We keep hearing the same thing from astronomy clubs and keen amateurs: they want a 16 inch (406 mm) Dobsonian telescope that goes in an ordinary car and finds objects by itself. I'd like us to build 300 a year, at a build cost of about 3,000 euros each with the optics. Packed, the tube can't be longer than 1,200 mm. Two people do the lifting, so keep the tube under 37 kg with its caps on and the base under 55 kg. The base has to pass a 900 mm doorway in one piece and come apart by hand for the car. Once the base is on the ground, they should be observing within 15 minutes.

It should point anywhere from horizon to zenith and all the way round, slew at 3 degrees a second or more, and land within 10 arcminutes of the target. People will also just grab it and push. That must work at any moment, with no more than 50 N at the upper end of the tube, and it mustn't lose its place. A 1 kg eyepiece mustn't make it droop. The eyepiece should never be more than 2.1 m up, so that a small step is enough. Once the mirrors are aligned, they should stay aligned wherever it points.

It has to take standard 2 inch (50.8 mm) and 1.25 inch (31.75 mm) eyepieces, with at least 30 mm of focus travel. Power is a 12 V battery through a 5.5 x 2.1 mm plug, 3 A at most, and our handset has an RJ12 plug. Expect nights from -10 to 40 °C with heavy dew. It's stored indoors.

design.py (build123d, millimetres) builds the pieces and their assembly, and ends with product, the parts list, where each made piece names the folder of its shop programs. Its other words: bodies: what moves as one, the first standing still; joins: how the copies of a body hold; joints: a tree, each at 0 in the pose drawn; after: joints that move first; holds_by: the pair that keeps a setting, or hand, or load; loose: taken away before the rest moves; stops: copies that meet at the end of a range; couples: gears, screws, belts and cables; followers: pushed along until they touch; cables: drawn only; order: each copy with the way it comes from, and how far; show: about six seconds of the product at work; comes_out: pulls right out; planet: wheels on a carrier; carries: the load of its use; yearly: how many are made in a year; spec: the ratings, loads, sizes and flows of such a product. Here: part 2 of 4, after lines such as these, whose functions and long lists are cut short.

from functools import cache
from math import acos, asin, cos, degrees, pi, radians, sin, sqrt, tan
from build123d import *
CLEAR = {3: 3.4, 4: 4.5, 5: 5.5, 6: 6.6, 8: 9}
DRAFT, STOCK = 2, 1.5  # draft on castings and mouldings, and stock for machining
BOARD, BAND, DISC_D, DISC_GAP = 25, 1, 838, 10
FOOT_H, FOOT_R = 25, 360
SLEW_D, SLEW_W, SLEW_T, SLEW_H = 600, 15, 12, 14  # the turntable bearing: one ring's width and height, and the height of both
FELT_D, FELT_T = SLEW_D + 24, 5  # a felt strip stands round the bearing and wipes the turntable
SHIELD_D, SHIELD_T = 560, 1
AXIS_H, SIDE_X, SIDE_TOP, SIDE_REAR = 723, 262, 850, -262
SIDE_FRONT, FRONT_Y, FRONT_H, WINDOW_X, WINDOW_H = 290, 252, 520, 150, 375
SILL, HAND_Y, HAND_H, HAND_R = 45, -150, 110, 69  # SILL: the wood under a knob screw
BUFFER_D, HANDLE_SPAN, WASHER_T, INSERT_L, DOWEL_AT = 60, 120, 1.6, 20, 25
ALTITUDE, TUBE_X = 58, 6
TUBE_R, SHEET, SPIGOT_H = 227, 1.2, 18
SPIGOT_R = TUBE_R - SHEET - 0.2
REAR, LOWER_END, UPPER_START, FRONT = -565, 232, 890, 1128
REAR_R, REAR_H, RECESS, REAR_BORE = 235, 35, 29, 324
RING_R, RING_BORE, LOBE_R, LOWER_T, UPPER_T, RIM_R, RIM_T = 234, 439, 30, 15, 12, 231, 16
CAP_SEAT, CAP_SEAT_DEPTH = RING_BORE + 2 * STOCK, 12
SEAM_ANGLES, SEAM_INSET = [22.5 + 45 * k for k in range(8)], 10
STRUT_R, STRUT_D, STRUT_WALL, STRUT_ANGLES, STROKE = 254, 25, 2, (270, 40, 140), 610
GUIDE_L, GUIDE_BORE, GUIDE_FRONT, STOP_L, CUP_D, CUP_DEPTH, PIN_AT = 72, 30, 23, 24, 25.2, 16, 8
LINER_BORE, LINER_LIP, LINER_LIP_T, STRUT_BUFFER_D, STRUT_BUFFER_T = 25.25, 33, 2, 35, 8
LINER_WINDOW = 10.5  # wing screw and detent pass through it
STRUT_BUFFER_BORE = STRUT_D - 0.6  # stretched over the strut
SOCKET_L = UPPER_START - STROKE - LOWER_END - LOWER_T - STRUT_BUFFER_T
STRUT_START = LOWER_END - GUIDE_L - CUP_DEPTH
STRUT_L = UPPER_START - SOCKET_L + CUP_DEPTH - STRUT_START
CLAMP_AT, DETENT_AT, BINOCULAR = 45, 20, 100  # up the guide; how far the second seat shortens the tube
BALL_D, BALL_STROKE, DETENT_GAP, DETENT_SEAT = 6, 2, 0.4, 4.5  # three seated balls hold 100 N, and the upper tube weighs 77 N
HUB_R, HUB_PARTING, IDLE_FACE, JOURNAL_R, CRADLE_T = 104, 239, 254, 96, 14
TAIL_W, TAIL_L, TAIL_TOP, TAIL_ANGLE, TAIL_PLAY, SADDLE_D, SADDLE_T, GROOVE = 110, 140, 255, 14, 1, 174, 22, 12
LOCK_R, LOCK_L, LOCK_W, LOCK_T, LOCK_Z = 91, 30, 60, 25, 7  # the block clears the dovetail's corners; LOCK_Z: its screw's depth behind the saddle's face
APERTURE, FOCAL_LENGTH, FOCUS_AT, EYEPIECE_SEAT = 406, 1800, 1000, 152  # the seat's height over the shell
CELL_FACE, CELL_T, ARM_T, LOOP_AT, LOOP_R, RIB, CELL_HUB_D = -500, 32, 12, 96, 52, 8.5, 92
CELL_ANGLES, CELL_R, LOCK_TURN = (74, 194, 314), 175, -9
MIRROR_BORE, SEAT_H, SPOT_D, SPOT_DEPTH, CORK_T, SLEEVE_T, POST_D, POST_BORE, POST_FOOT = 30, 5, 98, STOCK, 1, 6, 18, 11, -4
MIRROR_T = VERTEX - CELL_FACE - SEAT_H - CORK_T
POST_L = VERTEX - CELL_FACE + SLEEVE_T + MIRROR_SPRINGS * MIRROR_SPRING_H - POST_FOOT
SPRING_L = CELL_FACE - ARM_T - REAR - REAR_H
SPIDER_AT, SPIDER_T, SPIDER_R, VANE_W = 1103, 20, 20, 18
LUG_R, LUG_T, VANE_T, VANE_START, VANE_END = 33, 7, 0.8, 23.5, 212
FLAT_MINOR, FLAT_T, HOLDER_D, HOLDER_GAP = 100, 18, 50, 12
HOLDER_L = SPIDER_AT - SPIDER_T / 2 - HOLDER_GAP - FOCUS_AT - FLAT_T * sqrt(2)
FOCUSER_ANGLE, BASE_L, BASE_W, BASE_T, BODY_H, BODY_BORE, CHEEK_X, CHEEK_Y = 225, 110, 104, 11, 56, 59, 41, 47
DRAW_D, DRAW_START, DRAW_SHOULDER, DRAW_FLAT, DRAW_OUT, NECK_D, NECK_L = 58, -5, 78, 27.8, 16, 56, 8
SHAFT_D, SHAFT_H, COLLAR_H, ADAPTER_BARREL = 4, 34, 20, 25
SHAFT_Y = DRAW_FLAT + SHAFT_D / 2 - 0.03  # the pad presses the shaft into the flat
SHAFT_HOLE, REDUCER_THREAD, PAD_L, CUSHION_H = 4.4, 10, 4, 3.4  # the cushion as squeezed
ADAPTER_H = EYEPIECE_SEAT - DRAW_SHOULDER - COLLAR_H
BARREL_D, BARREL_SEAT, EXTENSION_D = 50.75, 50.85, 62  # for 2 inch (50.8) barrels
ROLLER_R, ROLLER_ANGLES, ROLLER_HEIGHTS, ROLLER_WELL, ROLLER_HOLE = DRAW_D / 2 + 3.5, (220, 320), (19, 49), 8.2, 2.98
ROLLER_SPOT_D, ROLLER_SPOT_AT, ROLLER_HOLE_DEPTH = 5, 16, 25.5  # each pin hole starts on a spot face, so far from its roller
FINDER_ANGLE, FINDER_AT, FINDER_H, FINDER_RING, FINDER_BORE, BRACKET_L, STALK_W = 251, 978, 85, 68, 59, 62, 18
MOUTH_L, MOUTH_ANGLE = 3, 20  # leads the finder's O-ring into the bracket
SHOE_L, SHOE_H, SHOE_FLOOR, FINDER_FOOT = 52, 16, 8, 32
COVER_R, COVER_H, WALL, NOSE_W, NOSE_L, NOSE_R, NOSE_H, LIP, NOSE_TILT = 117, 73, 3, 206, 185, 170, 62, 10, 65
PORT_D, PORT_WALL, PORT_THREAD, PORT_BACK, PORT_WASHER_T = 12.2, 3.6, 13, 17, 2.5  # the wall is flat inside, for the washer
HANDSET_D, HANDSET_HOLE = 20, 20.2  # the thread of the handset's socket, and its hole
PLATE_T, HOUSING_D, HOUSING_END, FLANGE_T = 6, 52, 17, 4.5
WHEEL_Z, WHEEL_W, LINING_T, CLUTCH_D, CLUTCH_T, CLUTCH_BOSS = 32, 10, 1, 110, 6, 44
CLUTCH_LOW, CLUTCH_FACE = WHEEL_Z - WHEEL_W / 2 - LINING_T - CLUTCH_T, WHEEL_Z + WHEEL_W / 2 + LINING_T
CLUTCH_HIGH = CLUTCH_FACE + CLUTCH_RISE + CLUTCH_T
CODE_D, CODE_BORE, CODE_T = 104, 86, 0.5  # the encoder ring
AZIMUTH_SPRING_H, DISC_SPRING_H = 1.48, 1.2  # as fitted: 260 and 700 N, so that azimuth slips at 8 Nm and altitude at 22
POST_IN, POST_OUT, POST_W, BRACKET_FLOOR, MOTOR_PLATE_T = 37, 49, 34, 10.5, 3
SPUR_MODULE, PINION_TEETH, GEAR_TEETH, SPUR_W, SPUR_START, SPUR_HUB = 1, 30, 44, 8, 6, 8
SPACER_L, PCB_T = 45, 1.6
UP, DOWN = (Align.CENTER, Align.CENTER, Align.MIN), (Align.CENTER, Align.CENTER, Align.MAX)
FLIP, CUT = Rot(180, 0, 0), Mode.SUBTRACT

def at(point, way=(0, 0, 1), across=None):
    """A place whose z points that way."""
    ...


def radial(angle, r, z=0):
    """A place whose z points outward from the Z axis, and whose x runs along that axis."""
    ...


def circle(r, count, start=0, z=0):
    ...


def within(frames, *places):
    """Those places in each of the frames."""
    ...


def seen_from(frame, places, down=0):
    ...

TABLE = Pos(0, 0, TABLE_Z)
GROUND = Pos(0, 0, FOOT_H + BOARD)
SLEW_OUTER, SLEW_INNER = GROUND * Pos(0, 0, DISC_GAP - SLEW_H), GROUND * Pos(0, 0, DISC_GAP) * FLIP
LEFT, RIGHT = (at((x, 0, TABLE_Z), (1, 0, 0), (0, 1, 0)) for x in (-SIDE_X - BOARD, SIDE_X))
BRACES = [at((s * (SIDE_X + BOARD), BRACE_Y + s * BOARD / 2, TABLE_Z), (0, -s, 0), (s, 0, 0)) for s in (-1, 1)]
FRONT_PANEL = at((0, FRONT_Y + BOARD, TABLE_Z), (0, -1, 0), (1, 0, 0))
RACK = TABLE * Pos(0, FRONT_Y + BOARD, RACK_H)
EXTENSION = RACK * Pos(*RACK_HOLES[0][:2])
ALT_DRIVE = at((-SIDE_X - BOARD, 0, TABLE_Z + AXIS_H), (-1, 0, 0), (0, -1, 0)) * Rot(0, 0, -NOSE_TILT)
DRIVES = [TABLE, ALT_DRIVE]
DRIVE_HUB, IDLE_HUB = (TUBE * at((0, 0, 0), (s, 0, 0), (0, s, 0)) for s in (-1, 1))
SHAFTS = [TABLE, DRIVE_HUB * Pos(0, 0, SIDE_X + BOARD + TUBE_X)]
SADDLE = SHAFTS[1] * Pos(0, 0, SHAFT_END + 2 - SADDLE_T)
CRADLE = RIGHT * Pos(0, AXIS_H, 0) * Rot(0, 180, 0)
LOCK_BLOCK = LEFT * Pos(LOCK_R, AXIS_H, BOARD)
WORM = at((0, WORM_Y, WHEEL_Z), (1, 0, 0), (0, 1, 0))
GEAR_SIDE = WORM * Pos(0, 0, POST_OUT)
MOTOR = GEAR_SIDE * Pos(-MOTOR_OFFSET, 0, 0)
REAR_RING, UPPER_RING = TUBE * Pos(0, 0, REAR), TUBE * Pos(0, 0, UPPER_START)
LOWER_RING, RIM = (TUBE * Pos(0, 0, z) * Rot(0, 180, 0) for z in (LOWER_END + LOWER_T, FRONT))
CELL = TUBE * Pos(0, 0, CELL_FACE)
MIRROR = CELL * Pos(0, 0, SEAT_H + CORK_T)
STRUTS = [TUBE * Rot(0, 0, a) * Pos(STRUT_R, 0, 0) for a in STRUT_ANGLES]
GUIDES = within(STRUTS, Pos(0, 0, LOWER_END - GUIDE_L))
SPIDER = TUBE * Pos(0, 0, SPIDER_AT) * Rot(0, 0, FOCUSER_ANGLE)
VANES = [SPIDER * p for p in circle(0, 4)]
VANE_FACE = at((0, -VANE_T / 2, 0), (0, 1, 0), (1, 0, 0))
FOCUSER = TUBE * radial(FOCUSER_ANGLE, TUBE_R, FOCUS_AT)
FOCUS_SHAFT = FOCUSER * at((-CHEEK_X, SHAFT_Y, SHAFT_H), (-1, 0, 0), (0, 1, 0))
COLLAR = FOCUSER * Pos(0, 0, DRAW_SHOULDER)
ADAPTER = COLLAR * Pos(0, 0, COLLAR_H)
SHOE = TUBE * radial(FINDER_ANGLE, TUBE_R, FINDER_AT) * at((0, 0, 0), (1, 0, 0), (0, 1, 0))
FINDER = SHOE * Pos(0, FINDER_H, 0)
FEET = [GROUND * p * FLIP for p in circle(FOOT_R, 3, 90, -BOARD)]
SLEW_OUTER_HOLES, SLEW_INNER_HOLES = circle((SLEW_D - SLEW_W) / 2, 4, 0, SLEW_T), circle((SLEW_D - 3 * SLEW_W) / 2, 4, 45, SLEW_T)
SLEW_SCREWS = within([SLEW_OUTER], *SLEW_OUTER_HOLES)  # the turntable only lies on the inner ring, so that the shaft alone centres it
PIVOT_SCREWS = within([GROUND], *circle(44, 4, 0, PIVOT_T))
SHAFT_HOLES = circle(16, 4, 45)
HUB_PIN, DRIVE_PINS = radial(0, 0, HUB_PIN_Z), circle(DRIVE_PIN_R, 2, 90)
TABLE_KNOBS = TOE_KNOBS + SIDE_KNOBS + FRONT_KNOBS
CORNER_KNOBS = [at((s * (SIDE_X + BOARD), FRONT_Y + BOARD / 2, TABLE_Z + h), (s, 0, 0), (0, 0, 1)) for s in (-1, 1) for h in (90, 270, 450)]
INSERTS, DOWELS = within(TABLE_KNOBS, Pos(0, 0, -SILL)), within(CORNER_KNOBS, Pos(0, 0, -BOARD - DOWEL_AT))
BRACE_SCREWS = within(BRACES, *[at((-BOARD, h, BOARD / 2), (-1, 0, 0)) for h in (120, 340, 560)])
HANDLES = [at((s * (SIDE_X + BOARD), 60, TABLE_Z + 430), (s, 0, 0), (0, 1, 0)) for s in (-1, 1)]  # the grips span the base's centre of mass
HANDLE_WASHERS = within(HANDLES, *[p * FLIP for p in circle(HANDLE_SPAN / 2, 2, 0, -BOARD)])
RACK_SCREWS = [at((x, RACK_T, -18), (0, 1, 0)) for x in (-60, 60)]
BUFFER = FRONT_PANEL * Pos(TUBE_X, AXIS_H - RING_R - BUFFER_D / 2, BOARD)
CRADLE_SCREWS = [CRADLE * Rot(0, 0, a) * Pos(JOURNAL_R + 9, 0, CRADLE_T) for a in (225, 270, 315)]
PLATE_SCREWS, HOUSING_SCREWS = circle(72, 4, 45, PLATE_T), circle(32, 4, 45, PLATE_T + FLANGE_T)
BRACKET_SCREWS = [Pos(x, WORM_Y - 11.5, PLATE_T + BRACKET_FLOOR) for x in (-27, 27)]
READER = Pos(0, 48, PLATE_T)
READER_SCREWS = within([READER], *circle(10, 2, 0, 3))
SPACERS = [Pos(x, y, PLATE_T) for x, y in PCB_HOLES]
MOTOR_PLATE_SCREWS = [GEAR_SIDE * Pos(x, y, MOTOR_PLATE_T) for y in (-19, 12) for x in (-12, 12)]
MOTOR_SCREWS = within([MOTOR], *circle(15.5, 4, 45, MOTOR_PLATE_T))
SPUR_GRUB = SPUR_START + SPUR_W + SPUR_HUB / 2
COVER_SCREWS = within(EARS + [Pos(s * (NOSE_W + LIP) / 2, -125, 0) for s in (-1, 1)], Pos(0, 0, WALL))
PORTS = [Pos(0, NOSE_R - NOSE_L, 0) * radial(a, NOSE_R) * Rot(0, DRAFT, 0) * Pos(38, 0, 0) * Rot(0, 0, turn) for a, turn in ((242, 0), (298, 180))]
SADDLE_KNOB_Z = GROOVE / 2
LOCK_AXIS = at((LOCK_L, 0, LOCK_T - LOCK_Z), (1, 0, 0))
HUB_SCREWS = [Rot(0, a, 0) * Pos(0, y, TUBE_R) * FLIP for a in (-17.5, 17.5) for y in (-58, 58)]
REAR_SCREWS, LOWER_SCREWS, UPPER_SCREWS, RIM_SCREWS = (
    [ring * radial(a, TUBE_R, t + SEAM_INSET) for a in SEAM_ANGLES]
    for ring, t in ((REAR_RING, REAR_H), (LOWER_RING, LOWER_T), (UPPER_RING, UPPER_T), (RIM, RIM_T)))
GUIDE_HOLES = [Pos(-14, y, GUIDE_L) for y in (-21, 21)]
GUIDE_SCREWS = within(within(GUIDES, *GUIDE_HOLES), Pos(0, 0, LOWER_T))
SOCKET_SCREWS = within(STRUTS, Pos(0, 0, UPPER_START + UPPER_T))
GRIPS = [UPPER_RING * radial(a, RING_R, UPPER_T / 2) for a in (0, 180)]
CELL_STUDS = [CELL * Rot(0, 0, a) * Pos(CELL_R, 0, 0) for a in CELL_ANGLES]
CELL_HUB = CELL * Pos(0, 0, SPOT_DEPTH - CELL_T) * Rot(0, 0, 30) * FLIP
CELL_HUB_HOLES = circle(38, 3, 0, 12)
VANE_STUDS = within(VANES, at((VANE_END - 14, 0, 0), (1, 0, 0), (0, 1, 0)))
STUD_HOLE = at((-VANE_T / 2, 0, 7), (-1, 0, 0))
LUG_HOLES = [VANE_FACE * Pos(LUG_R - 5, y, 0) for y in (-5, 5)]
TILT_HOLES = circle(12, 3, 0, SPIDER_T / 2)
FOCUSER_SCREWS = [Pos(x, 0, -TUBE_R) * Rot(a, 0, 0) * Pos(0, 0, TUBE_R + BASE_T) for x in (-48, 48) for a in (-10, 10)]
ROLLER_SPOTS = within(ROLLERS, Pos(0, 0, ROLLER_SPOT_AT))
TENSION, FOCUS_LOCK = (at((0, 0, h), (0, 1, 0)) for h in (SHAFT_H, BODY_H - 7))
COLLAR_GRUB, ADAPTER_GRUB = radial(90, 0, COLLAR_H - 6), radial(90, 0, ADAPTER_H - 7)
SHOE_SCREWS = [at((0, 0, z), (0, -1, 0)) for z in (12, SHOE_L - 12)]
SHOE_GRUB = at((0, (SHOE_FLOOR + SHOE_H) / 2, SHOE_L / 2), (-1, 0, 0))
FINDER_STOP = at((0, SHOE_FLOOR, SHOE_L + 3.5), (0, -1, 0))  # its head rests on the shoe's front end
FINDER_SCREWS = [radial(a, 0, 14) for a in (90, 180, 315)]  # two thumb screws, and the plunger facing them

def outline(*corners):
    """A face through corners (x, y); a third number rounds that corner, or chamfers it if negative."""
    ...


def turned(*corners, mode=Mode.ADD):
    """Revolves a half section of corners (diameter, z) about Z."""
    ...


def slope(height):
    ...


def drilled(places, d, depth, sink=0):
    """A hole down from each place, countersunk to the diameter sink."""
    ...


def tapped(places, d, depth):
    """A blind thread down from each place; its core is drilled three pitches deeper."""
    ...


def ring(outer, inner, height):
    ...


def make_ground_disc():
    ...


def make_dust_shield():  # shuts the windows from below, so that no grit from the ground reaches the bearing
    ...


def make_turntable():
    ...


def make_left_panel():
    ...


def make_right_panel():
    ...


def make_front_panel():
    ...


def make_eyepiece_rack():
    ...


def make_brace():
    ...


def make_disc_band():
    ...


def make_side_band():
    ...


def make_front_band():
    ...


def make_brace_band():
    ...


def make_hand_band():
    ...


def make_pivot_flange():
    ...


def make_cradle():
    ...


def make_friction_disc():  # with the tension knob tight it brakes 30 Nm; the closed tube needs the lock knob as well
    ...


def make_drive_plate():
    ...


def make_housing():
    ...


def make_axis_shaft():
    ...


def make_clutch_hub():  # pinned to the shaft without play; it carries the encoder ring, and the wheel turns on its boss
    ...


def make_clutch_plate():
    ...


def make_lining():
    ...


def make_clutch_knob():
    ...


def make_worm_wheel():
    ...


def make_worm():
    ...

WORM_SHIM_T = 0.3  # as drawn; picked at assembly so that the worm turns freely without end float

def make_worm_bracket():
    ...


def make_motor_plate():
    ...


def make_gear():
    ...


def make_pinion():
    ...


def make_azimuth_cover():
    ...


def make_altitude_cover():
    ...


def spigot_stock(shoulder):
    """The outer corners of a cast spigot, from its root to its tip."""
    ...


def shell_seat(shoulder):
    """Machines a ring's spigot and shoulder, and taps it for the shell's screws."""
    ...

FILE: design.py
def strut_ring_casting(thickness):
    turn = acos((RING_R - LOBE_R) / STRUT_R)
    x, y = RING_R * cos(turn), RING_R * sin(turn)
    with BuildPart() as casting:
        with BuildSketch(Plane.XY.offset(-STOCK)):
            Circle(RING_R)
            with Locations(*[Rot(0, 0, a) for a in STRUT_ANGLES]):
                add(outline((0, 0), (x, -y), (RING_R / cos(turn), 0, LOBE_R), (x, y)))
        extrude(amount=thickness + 2 * STOCK, taper=DRAFT / 2)
        turned((0, thickness), (2 * RIM_R - 0.8, thickness), *spigot_stock(thickness), (0, thickness + SPIGOT_H))
        turned((0, -STOCK), (RING_BORE, -STOCK), (RING_BORE + slope(2 * SPIGOT_H), thickness + SPIGOT_H), (0, thickness + SPIGOT_H), mode=CUT)
    return casting.part

def make_lower_ring():
    with BuildPart() as lower:
        add(strut_ring_casting(LOWER_T))
        split(bisect_by=Plane.XY)
        shell_seat(LOWER_T)
        Cylinder(CAP_SEAT / 2, CAP_SEAT_DEPTH, align=UP, mode=CUT)
        with Locations(*seen_from(LOWER_RING, GUIDES)):
            Hole(STRUT_D / 2 + 1)
        drilled(seen_from(LOWER_RING, GUIDE_SCREWS), CLEAR[5], LOWER_T)
    return lower.part


def make_upper_ring():
    with BuildPart() as upper:
        add(strut_ring_casting(UPPER_T))
        split(bisect_by=Plane.XY)
        shell_seat(UPPER_T)
        drilled(seen_from(UPPER_RING, SOCKET_SCREWS), CLEAR[6], UPPER_T)
        drilled(seen_from(UPPER_RING, GRIPS), CLEAR[5], 16)
        with Locations(*[Rot(0, 0, a) * Pos(STRUT_R + LOBE_R - 6, 0, 0) for a in STRUT_ANGLES]):
            Hole(2.5 / 2)
    return upper.part


def rim_casting():
    top, bore = RIM_T + SPIGOT_H, CAP_SEAT
    with BuildPart() as lugs:
        with Locations(*[Rot(0, 0, a) * Pos(bore / 2 + 14, 0, 0) for a in SEAM_ANGLES]):
            turned((0, 0), (37, 0), (37 - slope(top), top), (0, top))
        Cylinder(SPIGOT_R, top, align=UP, mode=Mode.INTERSECT)
    with BuildPart() as casting:
        turned((bore, 0), (2 * RIM_R, 0), (2 * RIM_R - slope(RIM_T + 4), RIM_T + STOCK), *spigot_stock(RIM_T), (bore + slope(top + 4), top))
        add(lugs.part)
    return casting.part


def make_rim():
    with BuildPart() as rim:
        add(rim_casting())
        shell_seat(RIM_T)
        drilled(seen_from(RIM, within(VANES, radial(0, SPIGOT_R))), CLEAR[5], 8)
    return rim.part


CAP_D, CAP_T, CAP_DEPTH, CAP_PLUG, CAP_GRIP = 456, 2, 15, 429.5, 110
CAP_DRAFT = 3 * slope(CAP_DEPTH)
CAPS = [RIM, LOWER_RING]  # one closes the upper tube and one the lower
CAP_PADS = within(CAPS, *circle(0, 4, -5))  # they lie between the rim's lugs


def cap_face(inset):
    """The corners of the cap's inner face, or of the face that lies inset below it."""
    grip, plug, low, high = CAP_GRIP + 2 * inset, CAP_PLUG - 2 * inset, -inset, CAP_DEPTH - inset
    return [(0, low), (grip, low, 3 + inset), (grip + CAP_DRAFT, high, 5 - inset), (plug - CAP_DRAFT, high, 4.5 - inset), (plug, low, 1.5 + inset), (CAP_D, low)]


def make_dust_cap():
    with BuildPart() as cap:
        turned(*cap_face(0), *cap_face(CAP_T)[::-1])
    return cap.part


GUIDE_SECTION = [(-25, -28, 1), (4, -28, 2), (GUIDE_FRONT, -11, 2), (GUIDE_FRONT, 11, 2), (4, 28, 2), (-25, 28, 1)]
CLAMP, DETENT = radial(0, STRUT_D / 2, CLAMP_AT), radial(270, STRUT_D / 2, DETENT_AT)


def make_guide():
    with BuildPart() as guide:
        extrude(outline(*GUIDE_SECTION), GUIDE_L)
        Hole(GUIDE_BORE / 2)
        with Locations((0, 0, GUIDE_L)):
            Cylinder(LINER_LIP / 2 + 0.1, LINER_LIP_T, align=DOWN, mode=CUT)
        tapped(GUIDE_HOLES, 5, 12)
        drilled([CLAMP * Pos(0, 0, 16)], 6, 18)
        drilled([DETENT * Pos(0, 0, 16)], 10, 18)
    return guide.part


def make_guide_liner():  # the lower ring shuts its lip in, and the detent keeps it from turning
    d, neck = GUIDE_BORE - 0.1, GUIDE_L - LINER_LIP_T
    with BuildPart() as liner:
        turned((LINER_BORE, 0.5, -0.5), (d, 0.5, -0.5), (d, neck), (LINER_LIP, neck), (LINER_LIP, GUIDE_L), (LINER_BORE, GUIDE_L))
        drilled(within([CLAMP, DETENT], Pos(0, 0, 3)), LINER_WINDOW, 6)
    return liner.part


def cross_hole(z):
    with Locations(radial(90, 0, z)):
        Hole(4 / 2)  # for a spring pin


def make_strut():
    with BuildPart() as strut:
        add(ring(STRUT_D, STRUT_D - 2 * STRUT_WALL, STRUT_L))
        cross_hole(PIN_AT)
        cross_hole(STRUT_L - PIN_AT)
        drilled([Pos(0, 0, CUP_DEPTH) * DETENT], DETENT_SEAT, STRUT_WALL + 1)  # holds the tube at full length until it is clamped
        drilled([Pos(0, 0, CUP_DEPTH + BINOCULAR) * DETENT], 2.5, STRUT_WALL + 1)  # marks the short setting
    return strut.part


def make_socket():
    with BuildPart() as socket:
        turned((6, SOCKET_L), (38, SOCKET_L, -0.5), (38, 0, -1.5), (CUP_D, 0, -0.5), (CUP_D, CUP_DEPTH), (6, CUP_DEPTH))
        cross_hole(CUP_DEPTH - PIN_AT)
    return socket.part


def make_strut_buffer():
    return ring(STRUT_BUFFER_D, STRUT_BUFFER_BORE, STRUT_BUFFER_T)


def make_stop():
    with BuildPart() as stop:
        turned((10, STOP_L), (38, STOP_L, 6), (38, 0, -0.5), (CUP_D, 0, -0.5), (CUP_D, CUP_DEPTH), (10, CUP_DEPTH))
        cross_hole(CUP_DEPTH - PIN_AT)
    return stop.part


def make_grip():
    with BuildPart() as grip:
        turned((0, 0), (11, 0), (11, 3), (26, 28.5, 13), (26, 44, 12.5), (0, 44))
        tapped([FLIP], 5, 18)
    return grip.part

# ---------------------------------------------------------------- mirror cell and spider


def carrier_casting():
    loops = [Rot(0, 0, a) * Pos(LOOP_AT, 0, 0) for a in CELL_ANGLES]
    with BuildSketch() as web:
        Circle(LOOP_AT - 4)
        Circle(LOOP_AT - 4 - RIB, mode=CUT)
        Circle(CELL_HUB_D / 2 + 2)
        with Locations(*loops):
            Circle(LOOP_R)
        fillet([v for v in web.vertices() if len([e for e in web.edges() if e.distance_to(v) < 0.01]) == 2], 4)
    with BuildPart() as carrier:
        with BuildSketch():
            add(web.sketch)
            Circle(LOOP_AT - 5)
        extrude(amount=-CELL_T, taper=DRAFT / 2)
        with BuildSketch():
            with Locations(*[Rot(0, 0, a + LOCK_TURN / 2) * Pos(CELL_R - 22, 0, 0) for a in CELL_ANGLES]):
                RectangleRounded(68, 52, 10)
        extrude(amount=-ARM_T, taper=DRAFT)
        with BuildSketch(Plane.XY.offset(-CELL_T)):
            Circle(LOOP_AT - 5)
            add(web.sketch, mode=CUT)
        extrude(amount=CELL_T, taper=DRAFT / 2, mode=CUT)
        with Locations(*loops):
            turned((0, 0), (2 * (LOOP_R - RIB), 0), (2 * (LOOP_R - RIB + slope(CELL_T)), -CELL_T), (0, -CELL_T), mode=CUT)
        turned((0, 0), (44, 0), (44 + 2 * slope(CELL_T), -CELL_T), (0, -CELL_T), mode=CUT)
        turned((44, 0), (CELL_HUB_D, 0), (CELL_HUB_D - 1, SEAT_H + STOCK), (45, SEAT_H + STOCK))  # the mirror's seat
    return carrier.part


def make_carrier():
    with BuildPart() as carrier:
        add(carrier_casting())
        split(bisect_by=Plane.XY.offset(SEAT_H), keep=Keep.BOTTOM)
        with Locations((0, 0, -CELL_T)):
            Cylinder(SPOT_D / 2, SPOT_DEPTH, align=UP, mode=CUT)
        drilled(seen_from(CELL, CELL_STUDS), 6, ARM_T)
        tapped(seen_from(CELL, within([CELL_HUB], *CELL_HUB_HOLES), 12), 4, 10)
    return carrier.part


def make_mirror_hub():
    tip = SPOT_DEPTH - CELL_T - POST_FOOT
    with BuildPart() as hub:
        turned((0, tip), (40, tip, -1), (40, 0), (CELL_HUB_D, 0), (CELL_HUB_D, 12, -1), (64, 12), (64, 15, -0.5), (0, 15))
        tapped([Pos(0, 0, tip) * FLIP], 10, 25)
        drilled(CELL_HUB_HOLES, CLEAR[4], 12)
    return hub.part


def make_mirror_washer():
    return ring(CELL_HUB_D - 4, MIRROR_BORE, CORK_T)


def make_mirror_post():  # the bolt is tightened on it, so that only the springs press the glass
    return ring(POST_D, POST_BORE, POST_L)


def make_mirror_sleeve():  # slides on the post
    foot, d, bore = 3 - MIRROR_T, MIRROR_BORE - 0.3, POST_D + 0.2
    with BuildPart() as sleeve:
        turned((bore, foot), (d, foot, -1), (d, 0), (50, 0), (50, SLEEVE_T, -1), (bore, SLEEVE_T))
    return sleeve.part


def make_collimation_nut():
    with BuildPart() as nut:
        turned((6, 0), (15, 0, -0.5), (15, 16), (28, 16, -0.5), (28, 22, -0.8), (6, 22))
    return nut.part


def make_cell_spring():
    return ring(14, 10, SPRING_L)


def make_spider_hub():
    with BuildPart() as hub:
        with BuildSketch() as wheel:
            Circle(SPIDER_R)
            with Locations(*within(circle(0, 4), Pos(0, -VANE_T / 2))):
                Rectangle(LUG_R, LUG_T, align=(Align.MIN, Align.MAX))
            fillet([v for v in wheel.vertices() if Vector(v).length < SPIDER_R + 0.01], VANE_START - SPIDER_R)
        extrude(amount=SPIDER_T / 2, both=True)
        Hole(CLEAR[6] / 2)
        drilled(TILT_HOLES, 4, SPIDER_T)
        drilled(within(circle(0, 4), *LUG_HOLES), 3, LUG_T)
    return hub.part

def make_vane():
    with BuildPart() as vane:
        with BuildSketch(), Locations((VANE_START, 0)):
            RectangleRounded(VANE_END - VANE_START, VANE_W, 1, align=(Align.MIN, Align.CENTER))
        extrude(amount=VANE_T)
        with Locations(*seen_from(VANE_FACE, LUG_HOLES), *seen_from(VANES[0] * VANE_FACE, [VANE_STUDS[0] * STUD_HOLE])):
            Hole(CLEAR[3] / 2)
    return vane.part


STUD_L = TUBE_R + 5 - (VANE_END - 14)


def make_vane_stud():
    with BuildPart() as stud:
        turned((0, 0), (8, 0), (8, 18), (3.8, 18), (3.8, 19.6), (5, 20.2), (5, STUD_L, -0.6), (0, STUD_L))  # M5 end
        with Locations((-VANE_T / 2, 0, 0)):
            Box(8, 10, 15, align=(Align.MIN, Align.CENTER, Align.MIN), mode=CUT)
        drilled([STUD_HOLE * FLIP], 3, 5)
    return stud.part


def mitred(d, length):
    """A cylinder up from the origin, its foot cut at 45 degrees toward +x."""
    with Locations((0, 0, length)):
        Cylinder(d / 2, length + d, align=DOWN)
    split(bisect_by=Plane((0, 0, 0), z_dir=(-1, 0, 1)))


def make_holder():
    with BuildPart() as holder:
        mitred(HOLDER_D, HOLDER_L)
        tapped([Pos(0, 0, HOLDER_L)], 6, 16)
    return holder.part


# ---------------------------------------------------------------- focuser and finder


def focuser_casting():
    parting, top = 3, BODY_H + STOCK
    with BuildPart() as casting:
        for depth in (BASE_T, -BASE_T):
            with BuildSketch(Plane.XY.offset(parting)):
                RectangleRounded(BASE_L, BASE_W, 6)
            extrude(amount=depth, taper=DRAFT)
        with Locations((0, 0, -TUBE_R)):
            Cylinder(TUBE_R + BASE_T, 2 * BASE_L, rotation=(0, 90, 0), mode=Mode.INTERSECT)
            Cylinder(TUBE_R, 2 * BASE_L, rotation=(0, 90, 0), mode=CUT)
        turned((0, parting), (90.5, parting), (90, BASE_T - 3), (80.5, BASE_T + 5, 10), (79, top), (0, top))
        x = CHEEK_X + STOCK + 1.5
        extrude(Pos(0, 0, parting) * outline((-x, 12, 4), (x, 12, 4), (x, CHEEK_Y + 1, 6), (-x, CHEEK_Y + 1, 6)), top - parting, taper=DRAFT / 2)
        turned((0, -9), (BODY_BORE - 4, -9), (BODY_BORE - 5.5, parting), (BODY_BORE - 2.5, top), (0, top), mode=CUT)
    return casting.part


def make_focuser_body():
    with BuildPart() as body:
        add(focuser_casting())
        split(bisect_by=Plane.XY.offset(BODY_H), keep=Keep.BOTTOM)
        Hole(BODY_BORE / 2)
        with Locations(*circle(CHEEK_X, 2, 0, BASE_T + 1)):
            Box(10, BASE_W, BODY_H, align=(Align.MIN, Align.CENTER, Align.MIN), mode=CUT)
        drilled([Rot(0, 0, a) * Pos(ROLLER_R, 0, BODY_H) for a in ROLLER_ANGLES], ROLLER_WELL, BODY_H - BASE_T)
        with Locations(*ROLLER_SPOTS):
            Cylinder(ROLLER_SPOT_D / 2, 15, align=UP, mode=CUT)
        drilled(ROLLER_SPOTS, ROLLER_HOLE, ROLLER_HOLE_DEPTH)
        shaft = seen_from(FOCUSER, [FOCUS_SHAFT])
        drilled(shaft, SHAFT_HOLE, 2 * CHEEK_X)
        tapped(shaft, 12, REDUCER_THREAD + 3)
        drilled([TENSION * Pos(0, 0, CHEEK_Y + 1)], 8, CHEEK_Y + 1 - SHAFT_Y + 4)
        drilled([FOCUS_LOCK * Pos(0, 0, CHEEK_Y + 1)], 4, CHEEK_Y + 1 - SHAFT_Y + 4)
        drilled(FOCUSER_SCREWS, CLEAR[4], BASE_T)
    return body.part


FLAT_START = SHAFT_H - DRAW_OUT - sqrt((SHAFT_D / 2) ** 2 - (SHAFT_Y - DRAW_D / 2) ** 2)  # its end stops the drawtube


def make_drawtube():
    top, relief = DRAW_SHOULDER + NECK_L, NECK_D - 1.5
    with BuildPart() as tube:
        turned((51.5, DRAW_START), (DRAW_D, DRAW_START, -0.5), (DRAW_D, DRAW_SHOULDER), (relief, DRAW_SHOULDER), (relief, DRAW_SHOULDER + 2),
               (NECK_D, DRAW_SHOULDER + 2.75), (NECK_D, top - 0.5, -0.7), (51.5, top - 0.5))  # M56 x 1 neck
        with Locations((0, DRAW_FLAT, FLAT_START)):
            Box(DRAW_D, 5, DRAW_SHOULDER - FLAT_START, align=(Align.CENTER, Align.MIN, Align.MIN), mode=CUT)
    return tube.part


def make_collar():
    with BuildPart() as collar:
        turned((NECK_D, 0), (68, 0, -1), (68, COLLAR_H, 2), (BARREL_SEAT, COLLAR_H, -0.5), (BARREL_SEAT, NECK_L + 2),
               (NECK_D + 0.4, NECK_L + 2), (NECK_D + 0.4, NECK_L), (NECK_D, NECK_L))
        drilled([COLLAR_GRUB * Pos(0, 0, 34)], 4, 10)
    return collar.part


def make_adapter():
    with BuildPart() as adapter:
        turned((31.8, 6 - ADAPTER_BARREL), (44, -ADAPTER_BARREL + 6), (44, -ADAPTER_BARREL), (BARREL_D, -ADAPTER_BARREL, -0.5), (BARREL_D, 0), (56, 0), (56, 3), (42, 8),
               (42, ADAPTER_H - 16), (46, ADAPTER_H - 14), (46, ADAPTER_H, -1), (31.8, ADAPTER_H, -0.5))  # from 2 inch to 1.25 inch (31.75) barrels
        drilled([ADAPTER_GRUB * Pos(0, 0, 23)], 4, 9)
    return adapter.part


def make_extension():  # goes into the collar in the adapter's place, and seats a 2 inch eyepiece at the focus
    with BuildPart() as extension:
        turned((46, -ADAPTER_BARREL), (BARREL_D, -ADAPTER_BARREL, -0.5), (BARREL_D, 0), (EXTENSION_D, 0, -0.5), (EXTENSION_D, ADAPTER_H, -1),
               (BARREL_SEAT, ADAPTER_H, -0.5), (BARREL_SEAT, 6), (46, 6))
        drilled([ADAPTER_GRUB * Pos(0, 0, EXTENSION_D / 2)], 4, 8)
    return extension.part


KNOB_GAP, KNOB_L = 1.5, 18
FOCUS_SHAFT_L = 2 * CHEEK_X + KNOB_GAP + KNOB_L - 4 + 3


def make_focus_shaft():
    with BuildPart() as shaft:
        turned((0, -FOCUS_SHAFT_L), (SHAFT_D, -FOCUS_SHAFT_L, -0.3), (SHAFT_D, 0, -0.3), (0, 0))
    return shaft.part


def make_pressure_pad():
    with BuildPart() as pad:
        turned((0, 0), (6.6, 0, -0.3), (6.6, PAD_L), (0, PAD_L))
    return pad.part


def focus_knob(d, bore, recess=0):
    with BuildPart() as knob:
        mouth = [(bore, recess), (24, recess), (24, 0)] if recess else [(bore, 0)]
        turned(*mouth, (d, 0, -0.8), (d, KNOB_L, -1.5), (bore, KNOB_L))
        drilled([radial(0, d / 2, KNOB_L - 6)], 3, (d - bore) / 2 + 1)
    return knob.part


FRONT_KNOB, REAR_KNOB, FINE_KNOB = (36, SHAFT_D + 0.05), (36, 8.05, 7), (24, 3.05)


def make_front_knob():
    return focus_knob(*FRONT_KNOB)


def make_rear_knob():
    return focus_knob(*REAR_KNOB)


def make_fine_knob():
    return focus_knob(*FINE_KNOB)


def finder_dovetail(play, top):
    root = FINDER_FOOT / 2 + play
    neck = root - (top - SHOE_FLOOR) * tan(radians(15))
    return [(-root, SHOE_FLOOR), (root, SHOE_FLOOR), (neck, top), (-neck, top)]


def make_shoe():
    with BuildPart() as shoe:
        with BuildSketch():
            add(outline((-23, -3), (23, -3), (23, SHOE_H, 2), (-23, SHOE_H, 2)))
            with Locations((0, -TUBE_R)):
                Circle(TUBE_R, mode=CUT)
            with Locations((-0.3, 0)):
                Polygon(*finder_dovetail(0.3, SHOE_H), align=None, mode=CUT)
        extrude(amount=SHOE_L)
        drilled(SHOE_SCREWS, 4, SHOE_FLOOR)
        drilled([SHOE_GRUB * Pos(0, 0, 23)], 4, 10)
    return shoe.part


def make_finder_bracket():
    neck, x = SHOE_H + 4, STALK_W / 2
    with BuildPart() as bracket:
        with BuildSketch() as section:
            Polygon(*finder_dovetail(0, neck), align=None)
            Polygon((-x, neck), (x, neck), (x, FINDER_H), (-x, FINDER_H), align=None)
            with Locations((0, FINDER_H)):
                Circle(FINDER_RING / 2)
                Circle(FINDER_BORE / 2, mode=CUT)
            fillet([v for v in section.vertices() if abs(abs(v.X) - x) < 0.01], 3.5)
            with Locations((0, neck + 6)):
                RectangleRounded(STALK_W - 10, 22, 3.5, align=(Align.CENTER, Align.MIN), mode=CUT)
        extrude(amount=BRACKET_L)
        with Locations((0, FINDER_H, BRACKET_L)):
            Cone(FINDER_BORE / 2, FINDER_BORE / 2 + MOUTH_L * tan(radians(MOUTH_ANGLE)), MOUTH_L, align=DOWN, mode=CUT)
        tapped([FINDER_STOP], 4, 11.5)
        for place, d in zip(FINDER_SCREWS, (4, 4, 6)):
            drilled([Pos(0, FINDER_H, 0) * place * Pos(0, 0, FINDER_RING / 2)], d, 6)
    return bracket.part


# ---------------------------------------------------------------- bought parts


def lathed(*corners):
    with BuildPart() as part:
        turned(*corners)
    return part.part


def screw(standard, d, length):
    head = {"ISO4762": (1.5 * d + 1, d, -0.1 * d), "ISO7380": (min(1.9 * d, 10.5), 0.55 * d, 0.45 * d), "TAPPING": (1.9 * d, 0.83 * d, 0.3 * d)}
    sunk = {"ISO10642": 2.24 * d, "WOOD": 2 * d}
    tip = [(0, -length), (d, d - length)] if standard in ("WOOD", "TAPPING") else [(0, -length), (d, -length, -min(0.12 * d, 0.6))]
    if standard in head:
        wide, high, edge = head[standard]
        return lathed(*tip, (d, 0), (wide, 0), (wide, high, edge), (0, high))
    return lathed(*tip, (d, (d - sunk[standard]) / 2), (sunk[standard], 0), (0, 0)) if standard in sunk else lathed(*tip, (d, 0), (0, 0))


def thumb_screw(d, length, wide, high):
    return lathed((0, -length), (d, -length, -0.1 * d), (d, 0), (wide, 0, -0.5), (wide, high, -0.8), (0, high))


def star_knob(d, length, wide=34, high=30):
    with BuildPart() as knob:
        turned((0, -length), (d, -length, -0.6), (d, 0), (14, 0), (14, high - 17, 2), (wide, high - 13, 3), (wide, high, 5), (0, high))
        with Locations(*circle(0.72 * wide, 5, 0, high)):
            Cylinder(0.32 * wide, 17, align=DOWN, mode=CUT)
    return knob.part


def wing_screw():
    with BuildPart() as wing:
        turned((0, -16), (6, -16, -0.6), (6, 0), (11, 0), (9, 10), (0, 10))
        extrude(Plane.XZ * outline((-4, 1), (4, 1), (19, 7, 4), (16, 17, 4), (0, 9), (-16, 17, 4), (-19, 7, 4)), 1.5, both=True)
    return wing.part


def nut(d, flats, high, dome=0):
    with BuildPart() as part:
        with BuildSketch():
            RegularPolygon(flats / 2, 6, major_radius=False)
        extrude(amount=high)
        if dome:
            turned((0, high), (flats - 0.4, high), (flats - 0.4, dome, flats / 2 - 0.5), (0, dome))
        Cylinder(d / 2, 0.6 * dome or high, align=UP, mode=CUT)
    return part.part


def hex_screw(d, length, flats, high):
    with BuildPart() as part:
        with BuildSketch():
            RegularPolygon(flats / 2, 6, major_radius=False)
        extrude(amount=high)
        add(screw("ISO4026", d, length))
    return part.part


def spacer():
    with BuildPart() as part:
        with BuildSketch():
            RegularPolygon(2.75, 6, major_radius=False)
        extrude(amount=SPACER_L)
        Cylinder(1.5, 5, align=DOWN)
        with Locations((0, 0, SPACER_L)):
            Cylinder(1.5, 7, align=DOWN, mode=CUT)
    return part.part


def handle():
    with BuildPart() as part:
        x = HANDLE_SPAN / 2
        extrude(Plane.XZ * outline((-x - 10, 0), (-x + 10, 0), (-x + 10, 30, 10), (x - 10, 30, 10), (x - 10, 0), (x + 10, 0), (x + 10, 44, 22), (-x - 10, 44, 22)), 11, both=True)
        with Locations(*circle(x, 2)):
            Cylinder(3, 13, align=UP, mode=CUT)
    return part.part


def slewing_ring(d, holes):
    with BuildPart() as part:
        add(ring(d, d - 2 * SLEW_W + 0.2, SLEW_T))
        drilled(holes, CLEAR[4], SLEW_T, 8)
    return part.part


def cross_dowel():
    with BuildPart() as part:
        Cylinder(5, 20, rotation=(90, 0, 0))
        Hole(6 / 2)
    return part.part


def disc_spring(outer, inner, height):
    return lathed((inner, height - 0.9), (outer, 0), (outer, 0.9), (inner, height))


def spring_stack(frame, count, height):
    """The places of disc springs that stand edge to edge, the first on its rim."""
    return [frame * (Pos(0, 0, (k + 1) * height) * FLIP if k % 2 else Pos(0, 0, k * height)) for k in range(count)]


def reader():
    with BuildPart() as part:
        Box(27, 12, 3, align=UP)
        Box(12, 12, CLUTCH_LOW - PLATE_T - 2, align=UP)
        with Locations(*seen_from(READER, READER_SCREWS)):
            Hole(CLEAR[3] / 2)
    return part.part


def motor():
    with BuildPart() as part:
        turned((0, -72), (33, -72, 2), (33, -25), (37, -25), (37, 0), (12, 0), (12, 3), (6.1, 3), (6.1, -8), (0, -8))
        with Locations(*seen_from(MOTOR, MOTOR_SCREWS, MOTOR_PLATE_T)):
            Cylinder(1.5, 7, align=DOWN, mode=CUT)
    return part.part


def motor_shaft():
    with BuildPart() as part:
        turned((0, -8), (6, -8), (6, 22), (0, 22))
        with Locations((2.5, 0, 22)):
            Box(2, 6, 15, align=(Align.MIN, Align.CENTER, Align.MAX), mode=CUT)
    return part.part


def panel_socket():
    return lathed((0, -PORT_BACK), (9, -PORT_BACK), (9, -PORT_THREAD), (12, -PORT_THREAD), (12, 0), (15, 0), (15, 2), (12, 2), (12, 7), (9, 7), (9, 0), (0, 0))


def handset_socket():  # takes an RJ12 (6P6C) plug of 9.65 x 6.6 and its latch
    with BuildPart() as part:
        turned((0, -PORT_BACK), (9, -PORT_BACK), (9, -PORT_THREAD), (HANDSET_D, -PORT_THREAD), (HANDSET_D, 0), (25, 0), (25, 2), (0, 2))
        with Locations((0, 0, 2)):
            Box(9.9, 6.9, 12, align=DOWN, mode=CUT)
            Box(6.2, 6, 12, align=(Align.CENTER, Align.MAX, Align.MAX), mode=CUT)
    return part.part


def cable_plug():
    with BuildPart() as part:
        turned((0, 2), (24, 2, -0.5), (24, 6), (22, 6), (22, 20, 5), (0, 20))
        with Locations(at((0, 0, 12), (-1, 1, 0))):
            turned((0, 0), (14, 0), (9, 26), (0, 26))
        turned((8.8, 2), (12, 2), (12, 7), (8.8, 7), mode=CUT)
    return part.part


def cap_pad():
    r = lambda z: (CAP_PLUG - CAP_DRAFT * z / CAP_DEPTH) / 2
    with BuildPart() as part:
        revolve(Plane.XZ * outline((r(1.5), 1.5), (r(6) + 7.5, 1.5, 4), (r(6) + 7.5, 10.5, 4), (r(10.5), 10.5)), Axis.Z, 10)
    return part.part


def rocker_switch():
    with BuildPart() as part:
        turned((0, -13), (18, -13), (20.9, -WALL - 0.1), (19.8, -WALL - 0.1), (19.8, 0), (23, 0), (23, 2, 1), (16, 2), (16, 5, 2), (0, 5))
        with Locations((-3, 0, -13), (3, 0, -13)):
            Box(0.8, 4.8, 6, align=DOWN)
    return part.part


def primary_mirror():
    r, seat = APERTURE / 2, 26
    height = lambda x: MIRROR_T + (x * x - seat * seat) / (4 * FOCAL_LENGTH)
    with BuildPart() as mirror:
        with BuildSketch(Plane.XZ):
            with BuildLine():
                Polyline((seat, MIRROR_T), (MIRROR_BORE / 2, MIRROR_T), (MIRROR_BORE / 2, 0), (48, 0), (r, height(r) - 12), (r, height(r)))
                Spline(*[(x, height(x)) for x in (r, 150, 90, seat)])
            make_face()
        revolve(axis=Axis.Z)
    return mirror.part


def secondary_mirror():
    with BuildPart() as mirror:
        mitred(FLAT_MINOR, FLAT_MINOR)
        split(bisect_by=Plane((0, 0, FLAT_T * sqrt(2)), z_dir=(1, 0, -1)))
    return mirror.part

def eyepiece():
    return lathed((27, -24), (31.7, -24), (31.7, 0), (38, 0, -1), (38, 14), (36.5, 14), (36.5, 17), (38, 17), (38, 38), (36, 38), (41, 50), (37, 50), (30, 40), (0, 40), (0, 0), (27, 0))


FINDER_D, O_RING_AT = 54, BRACKET_L - 7


def finder_scope():
    groove = [(FINDER_D, O_RING_AT - 2.6), (52, O_RING_AT - 2.6), (52, O_RING_AT + 2.6), (FINDER_D, O_RING_AT + 2.6)]
    return lathed((0, -46), (12, -46), (12, -50), (22, -50, -1), (26, -20), (48, -16), (56, -12), (56, -2), (FINDER_D, -2), *groove, (FINDER_D, 92),
                  (58, 92), (58, 102), (56, 102), (56, 105), (58, 105), (58, 150), (53, 150), (53, 112), (0, 112))


def o_ring():
    with BuildPart() as part:
        Torus(28, 2)
    return part.part


def detent():
    return lathed((BALL_D + 0.1, 0), (10, 0, -0.8), (10, 23, -0.8), (0, 23), (0, BALL_D + 0.5), (BALL_D + 0.1, BALL_D + 0.5))


def pin(d, length):
    return lathed((0, 0), (d, 0, -0.1 * d), (d, length, -0.1 * d), (0, length))


def tip_on(place, length):
    """Where a screw of that length stands when its tip is at the place."""
    return place * Pos(0, 0, length)


# The places of what stands more than once, or goes in along its own axis
FOOT_SCREWS, BUFFER_SCREW = within(FEET, Pos(0, 0, 12)), BUFFER * Pos(0, 0, 12)
SHAFT_SCREWS = within([GROUND, SADDLE * Pos(0, 0, GROOVE)], *within(SHAFT_HOLES, FLIP))  # these, all set screws and the mirror bolt get thread lock
AXIS_BEARINGS = within(DRIVES, Pos(0, 0, 12 - HOUSING_END) * FLIP, Pos(0, 0, HOUSING_END - 12))
WORM_BEARINGS = within(DRIVES, WORM * FLIP * Pos(0, 0, POST_IN), WORM * Pos(0, 0, POST_OUT - 8))
WORM_SHIMS = within(DRIVES, WORM * Pos(0, 0, -POST_IN - 8 - WORM_SHIM_T))
HUB_PINS = within(SHAFTS, HUB_PIN * Pos(0, 0, -20))
CLUTCH_PINS = within(SHAFTS, *within(DRIVE_PINS, Pos(0, 0, CLUTCH_HIGH - 16.5)))
LININGS = within(SHAFTS, Pos(0, 0, WHEEL_Z - WHEEL_W / 2 - LINING_T), Pos(0, 0, WHEEL_Z + WHEEL_W / 2))
CLUTCHES = within(SHAFTS, Pos(0, 0, CLUTCH_HIGH))
LEAD_PLUGS = [drive * port for drive, port in zip(DRIVES, PORTS)]
SOCKET_WASHERS = within(LEAD_PLUGS, Pos(0, 0, -PORT_WALL) * FLIP)
HANDLE_SCREWS = within(HANDLE_WASHERS, Pos(0, 0, WASHER_T))
PINION_PLACE = MOTOR * Rot(0, 0, 180 / PINION_TEETH)

SPUR_GRUBS = within(DRIVES, GEAR_SIDE * radial(0, 4.5 + 5, SPUR_GRUB), PINION_PLACE * radial(0, 2.5 + 5, SPUR_GRUB))
SADDLE_KNOB = SADDLE * radial(0, TAIL_W / 2 - (GROOVE - SADDLE_KNOB_Z - 2.4) * tan(radians(TAIL_ANGLE)) + 60, SADDLE_KNOB_Z)
LOCK_KNOB = LOCK_BLOCK * LOCK_AXIS * Pos(0, 0, 45 - LOCK_L)  # drawn free of the saddle, its tip level with the block
THRUST_BEARING = IDLE_HUB * Pos(0, 0, SIDE_X + BOARD - TUBE_X)
HUB_BOLTS = within([DRIVE_HUB, IDLE_HUB], *within(HUB_SCREWS, Pos(0, 0, SHEET + 0.06)))
SHELL_SCREWS = REAR_SCREWS + LOWER_SCREWS + UPPER_SCREWS + RIM_SCREWS
STRUT_PINS = within(STRUTS, *[radial(90, -18, STRUT_START + z) for z in (PIN_AT, STRUT_L - PIN_AT)])
WING_SCREWS, DETENTS = within(GUIDES, tip_on(CLAMP, 16) * Rot(0, 0, 40)), within(GUIDES, DETENT)
GRIP_SCREWS = within(GRIPS, Pos(0, 0, RING_BORE / 2 - RING_R + 0.1) * FLIP)
CELL_NUTS = within(CELL_STUDS, Pos(0, 0, REAR + RECESS - CELL_FACE) * FLIP)
MIRROR_SLEEVE, POST_TOP = MIRROR * Pos(0, 0, MIRROR_T), CELL * Pos(0, 0, POST_FOOT + POST_L)
VANE_SCREWS = within(within(VANES, *LUG_HOLES), Pos(0, 0, VANE_T))
STUD_SCREWS = within(VANE_STUDS, STUD_HOLE * FLIP * Pos(0, 0, VANE_T))
SPIDER_NUTS = within(VANES, radial(0, TUBE_R))
TILT_SCREWS = within([SPIDER * Pos(0, 0, 35 - SPIDER_T - HOLDER_GAP)], *TILT_HOLES)
FOCUSER_NUTS = within([FOCUSER], *within(FOCUSER_SCREWS, Pos(0, 0, -BASE_T - SHEET - 0.03) * FLIP))
FOCUS_KNOBS = [FOCUS_SHAFT * Pos(0, 0, -2 * CHEEK_X - KNOB_GAP) * FLIP, FOCUS_SHAFT * Pos(0, 0, KNOB_GAP), FOCUS_SHAFT * Pos(0, 0, KNOB_GAP + KNOB_L + 1)]
KNOB_GRUBS = [knob * radial(0, d / 2 + 8, KNOB_L - 6) for knob, d in zip(FOCUS_KNOBS, (SHAFT_D, 8, 3))]
PRESSURE_PAD = FOCUSER * TENSION * Pos(0, 0, SHAFT_Y + SHAFT_D / 2)
THUMB_SCREWS = [COLLAR * tip_on(COLLAR_GRUB, BARREL_D / 2 + 14), ADAPTER * tip_on(ADAPTER_GRUB, 31.7 / 2 + 14),
                SHOE * tip_on(SHOE_GRUB, FINDER_FOOT / 2 - ((SHOE_H - SHOE_FLOOR) / 2 - 1.6) * tan(radians(15)) + 14),
                *[FINDER * tip_on(p, FINDER_D / 2 + 14) for p in FINDER_SCREWS[:2]], EXTENSION * tip_on(ADAPTER_GRUB, BARREL_D / 2 + 14)]
LOCK_SCREW = FOCUSER * tip_on(FOCUS_LOCK, DRAW_FLAT + 0.5 + 22)
SHOE_BOLTS = within([SHOE], *within(SHOE_SCREWS, Pos(0, 0, SHEET + 0.03)))


def copies(piece, *places):
    return [place * piece for place in places]


if __name__ == "__main__":
    assembly = Compound(children=[
        GROUND * make_ground_disc(),  # Ground disc-1
        TABLE * make_turntable(),  # Turntable-1
        *copies(make_disc_band(), *within([GROUND, TABLE], Pos(0, 0, -BOARD))),  # Disc band
        *copies(lathed((4.5, 0), (50, 0), (44, FOOT_H, 3), (12, FOOT_H), (12, 12), (8, 12), (4.5, 10.25)), *FEET),  # Foot
        *copies(screw("WOOD", 4, 30), *FOOT_SCREWS),  # Foot screw
        SLEW_OUTER * slewing_ring(SLEW_D, SLEW_OUTER_HOLES),  # Turntable bearing outer-1
        SLEW_INNER * slewing_ring(SLEW_D - 2 * SLEW_W, SLEW_INNER_HOLES),  # Turntable bearing inner-1
        SLEW_OUTER * ring(FELT_D, FELT_D - 2 * FELT_T, SLEW_H),  # Dust seal-1
        GROUND * Pos(0, 0, -BOARD - SHIELD_T) * make_dust_shield(),  # Dust shield-1
        *copies(screw("WOOD", 4, 25), *SLEW_SCREWS),  # Bearing screw
        GROUND * make_pivot_flange(),  # Pivot flange-1
        *copies(screw("WOOD", 4, 25), *PIVOT_SCREWS),  # Pivot screw
        LEFT * make_left_panel(),  # Left panel-1
        RIGHT * make_right_panel(),  # Right panel-1
        *copies(make_side_band(), LEFT, RIGHT),  # Side band
        *copies(make_hand_band(), *within([LEFT, RIGHT], Pos(HAND_Y, HAND_H, 0))),  # Hand band
        FRONT_PANEL * make_front_panel(),  # Front panel-1
        FRONT_PANEL * make_front_band(),  # Front band-1
        *copies(make_brace(), *BRACES),  # Brace
        *copies(make_brace_band(), *BRACES),  # Brace band
        *copies(screw("WOOD", 5, 60), *BRACE_SCREWS),  # Brace screw
        *copies(lathed((6, -INSERT_L), (10, -INSERT_L, -1), (10, 0), (6, 0)), *INSERTS),  # Insert
        *copies(star_knob(6, 60), *TABLE_KNOBS),  # Table knob
        *copies(cross_dowel(), *DOWELS),  # Cross dowel
        *copies(star_knob(6, 60), *CORNER_KNOBS),  # Corner knob
        *copies(handle(), *HANDLES),  # Handle
        *copies(ring(18, 6.4, WASHER_T), *HANDLE_WASHERS),  # Handle washer
        *copies(screw("ISO7380", 6, 35), *HANDLE_SCREWS),  # Handle screw
        RACK * make_eyepiece_rack(),  # Eyepiece rack-1
        *copies(screw("TAPPING", 3.5, 19), *within([RACK], *RACK_SCREWS)),  # Rack screw
        EXTENSION * make_extension(),  # Extension-1
        BUFFER * lathed((5.5, 0), (BUFFER_D, 0), (BUFFER_D, FRONT_Y - TUBE_R, 2), (14, FRONT_Y - TUBE_R), (14, 12), (10, 12), (5.5, 9.75)),  # Buffer-1
        BUFFER_SCREW * screw("WOOD", 5, 30),  # Buffer screw-1
        CRADLE * make_cradle(),  # Cradle-1
        *copies(screw("WOOD", 4, 30), *CRADLE_SCREWS),  # Cradle screw
        IDLE_HUB * Pos(0, 0, IDLE_FACE) * make_friction_disc(),  # Friction disc-1
        THRUST_BEARING * ring(21, 8.1, 4),  # Thrust bearing-1
        THRUST_BEARING * Pos(0, 0, 4) * star_knob(8, 45, 48),  # Tension knob-1
        *copies(make_drive_plate(), *DRIVES),  # Drive plate
        *copies(screw("WOOD", 4, 25), *within(DRIVES, *PLATE_SCREWS)),  # Plate screw
        *copies(make_housing(), *DRIVES),  # Housing
        *copies(screw("ISO4762", 4, 10), *within(DRIVES, *HOUSING_SCREWS)),  # Housing screw
        *copies(ring(42, 27.2, 12), *AXIS_BEARINGS),  # Axis bearing outer
        *copies(ring(27, 20, 12), *AXIS_BEARINGS),  # Axis bearing inner
        *copies(make_axis_shaft(), *SHAFTS),  # Axis shaft
        *copies(screw("ISO10642", 5, 16), *SHAFT_SCREWS),  # Shaft screw
        *copies(make_clutch_hub(), *SHAFTS),  # Clutch hub
        *copies(pin(6, 40), *HUB_PINS),  # Hub pin
        *copies(pin(5, 16), *CLUTCH_PINS),  # Drive pin
        *copies(make_clutch_plate(), *within(SHAFTS, Pos(0, 0, CLUTCH_FACE))),  # Clutch plate
        *copies(make_lining(), *LININGS),  # Lining
        *copies(make_worm_wheel(), *within(DRIVES, Pos(0, 0, WHEEL_Z))),  # Worm wheel
        *copies(disc_spring(25, 12.2, AZIMUTH_SPRING_H), *spring_stack(CLUTCHES[0], 2, AZIMUTH_SPRING_H)),  # Azimuth spring
        *copies(disc_spring(25, 12.2, DISC_SPRING_H), *spring_stack(CLUTCHES[1], 2, DISC_SPRING_H)),  # Disc spring
        *copies(make_clutch_knob(), CLUTCHES[0] * Pos(0, 0, 2 * AZIMUTH_SPRING_H), CLUTCHES[1] * Pos(0, 0, 2 * DISC_SPRING_H)),  # Clutch knob
        *copies(ring(CODE_D, CODE_BORE, CODE_T), *within(SHAFTS, Pos(0, 0, CLUTCH_LOW - CODE_T))),  # Encoder ring
        *copies(reader(), *within(DRIVES, READER)),  # Encoder reader
        *copies(screw("ISO7380", 3, 8), *within(DRIVES, *READER_SCREWS)),  # Reader screw
        *copies(make_worm_bracket(), *within(DRIVES, WORM)),  # Worm bracket
        *copies(screw("ISO4762", 4, 16), *within(DRIVES, *BRACKET_SCREWS)),  # Bracket screw
        *copies(make_worm(), *within(DRIVES, WORM)),  # Worm
        *copies(ring(25.8, 19.1, WORM_SHIM_T), *WORM_SHIMS),  # Worm shim
        *copies(ring(26, 15.3, 8), *WORM_BEARINGS),  # Worm bearing outer
        *copies(ring(15.1, 10, 8), *WORM_BEARINGS),  # Worm bearing inner
        *copies(make_motor_plate(), *within(DRIVES, GEAR_SIDE)),  # Motor plate
        *copies(screw("ISO7380", 4, 10), *within(DRIVES, *MOTOR_PLATE_SCREWS)),  # Motor plate screw
        *copies(motor(), *within(DRIVES, MOTOR)),  # Motor
        *copies(motor_shaft(), *within(DRIVES, PINION_PLACE)),  # Motor shaft
        *copies(screw("ISO7380", 3, 8), *within(DRIVES, *MOTOR_SCREWS)),  # Motor screw
        *copies(make_gear(), *within(DRIVES, GEAR_SIDE)),  # Gear
        *copies(make_pinion(), *within(DRIVES, PINION_PLACE)),  # Pinion
        *copies(screw("ISO4026", 4, 5), *SPUR_GRUBS),  # Gear set screw
        TABLE * make_azimuth_cover(),  # Azimuth cover-1
        ALT_DRIVE * make_altitude_cover(),  # Altitude cover-1

        *copies(screw("TAPPING", 3.5, 19), *within(DRIVES, *COVER_SCREWS)),  # Cover screw
        *copies(panel_socket(), *LEAD_PLUGS),  # Lead socket
        *copies(cable_plug(), *LEAD_PLUGS),  # Lead plug
        *copies(spacer(), *within([ALT_DRIVE], *SPACERS)),  # Spacer
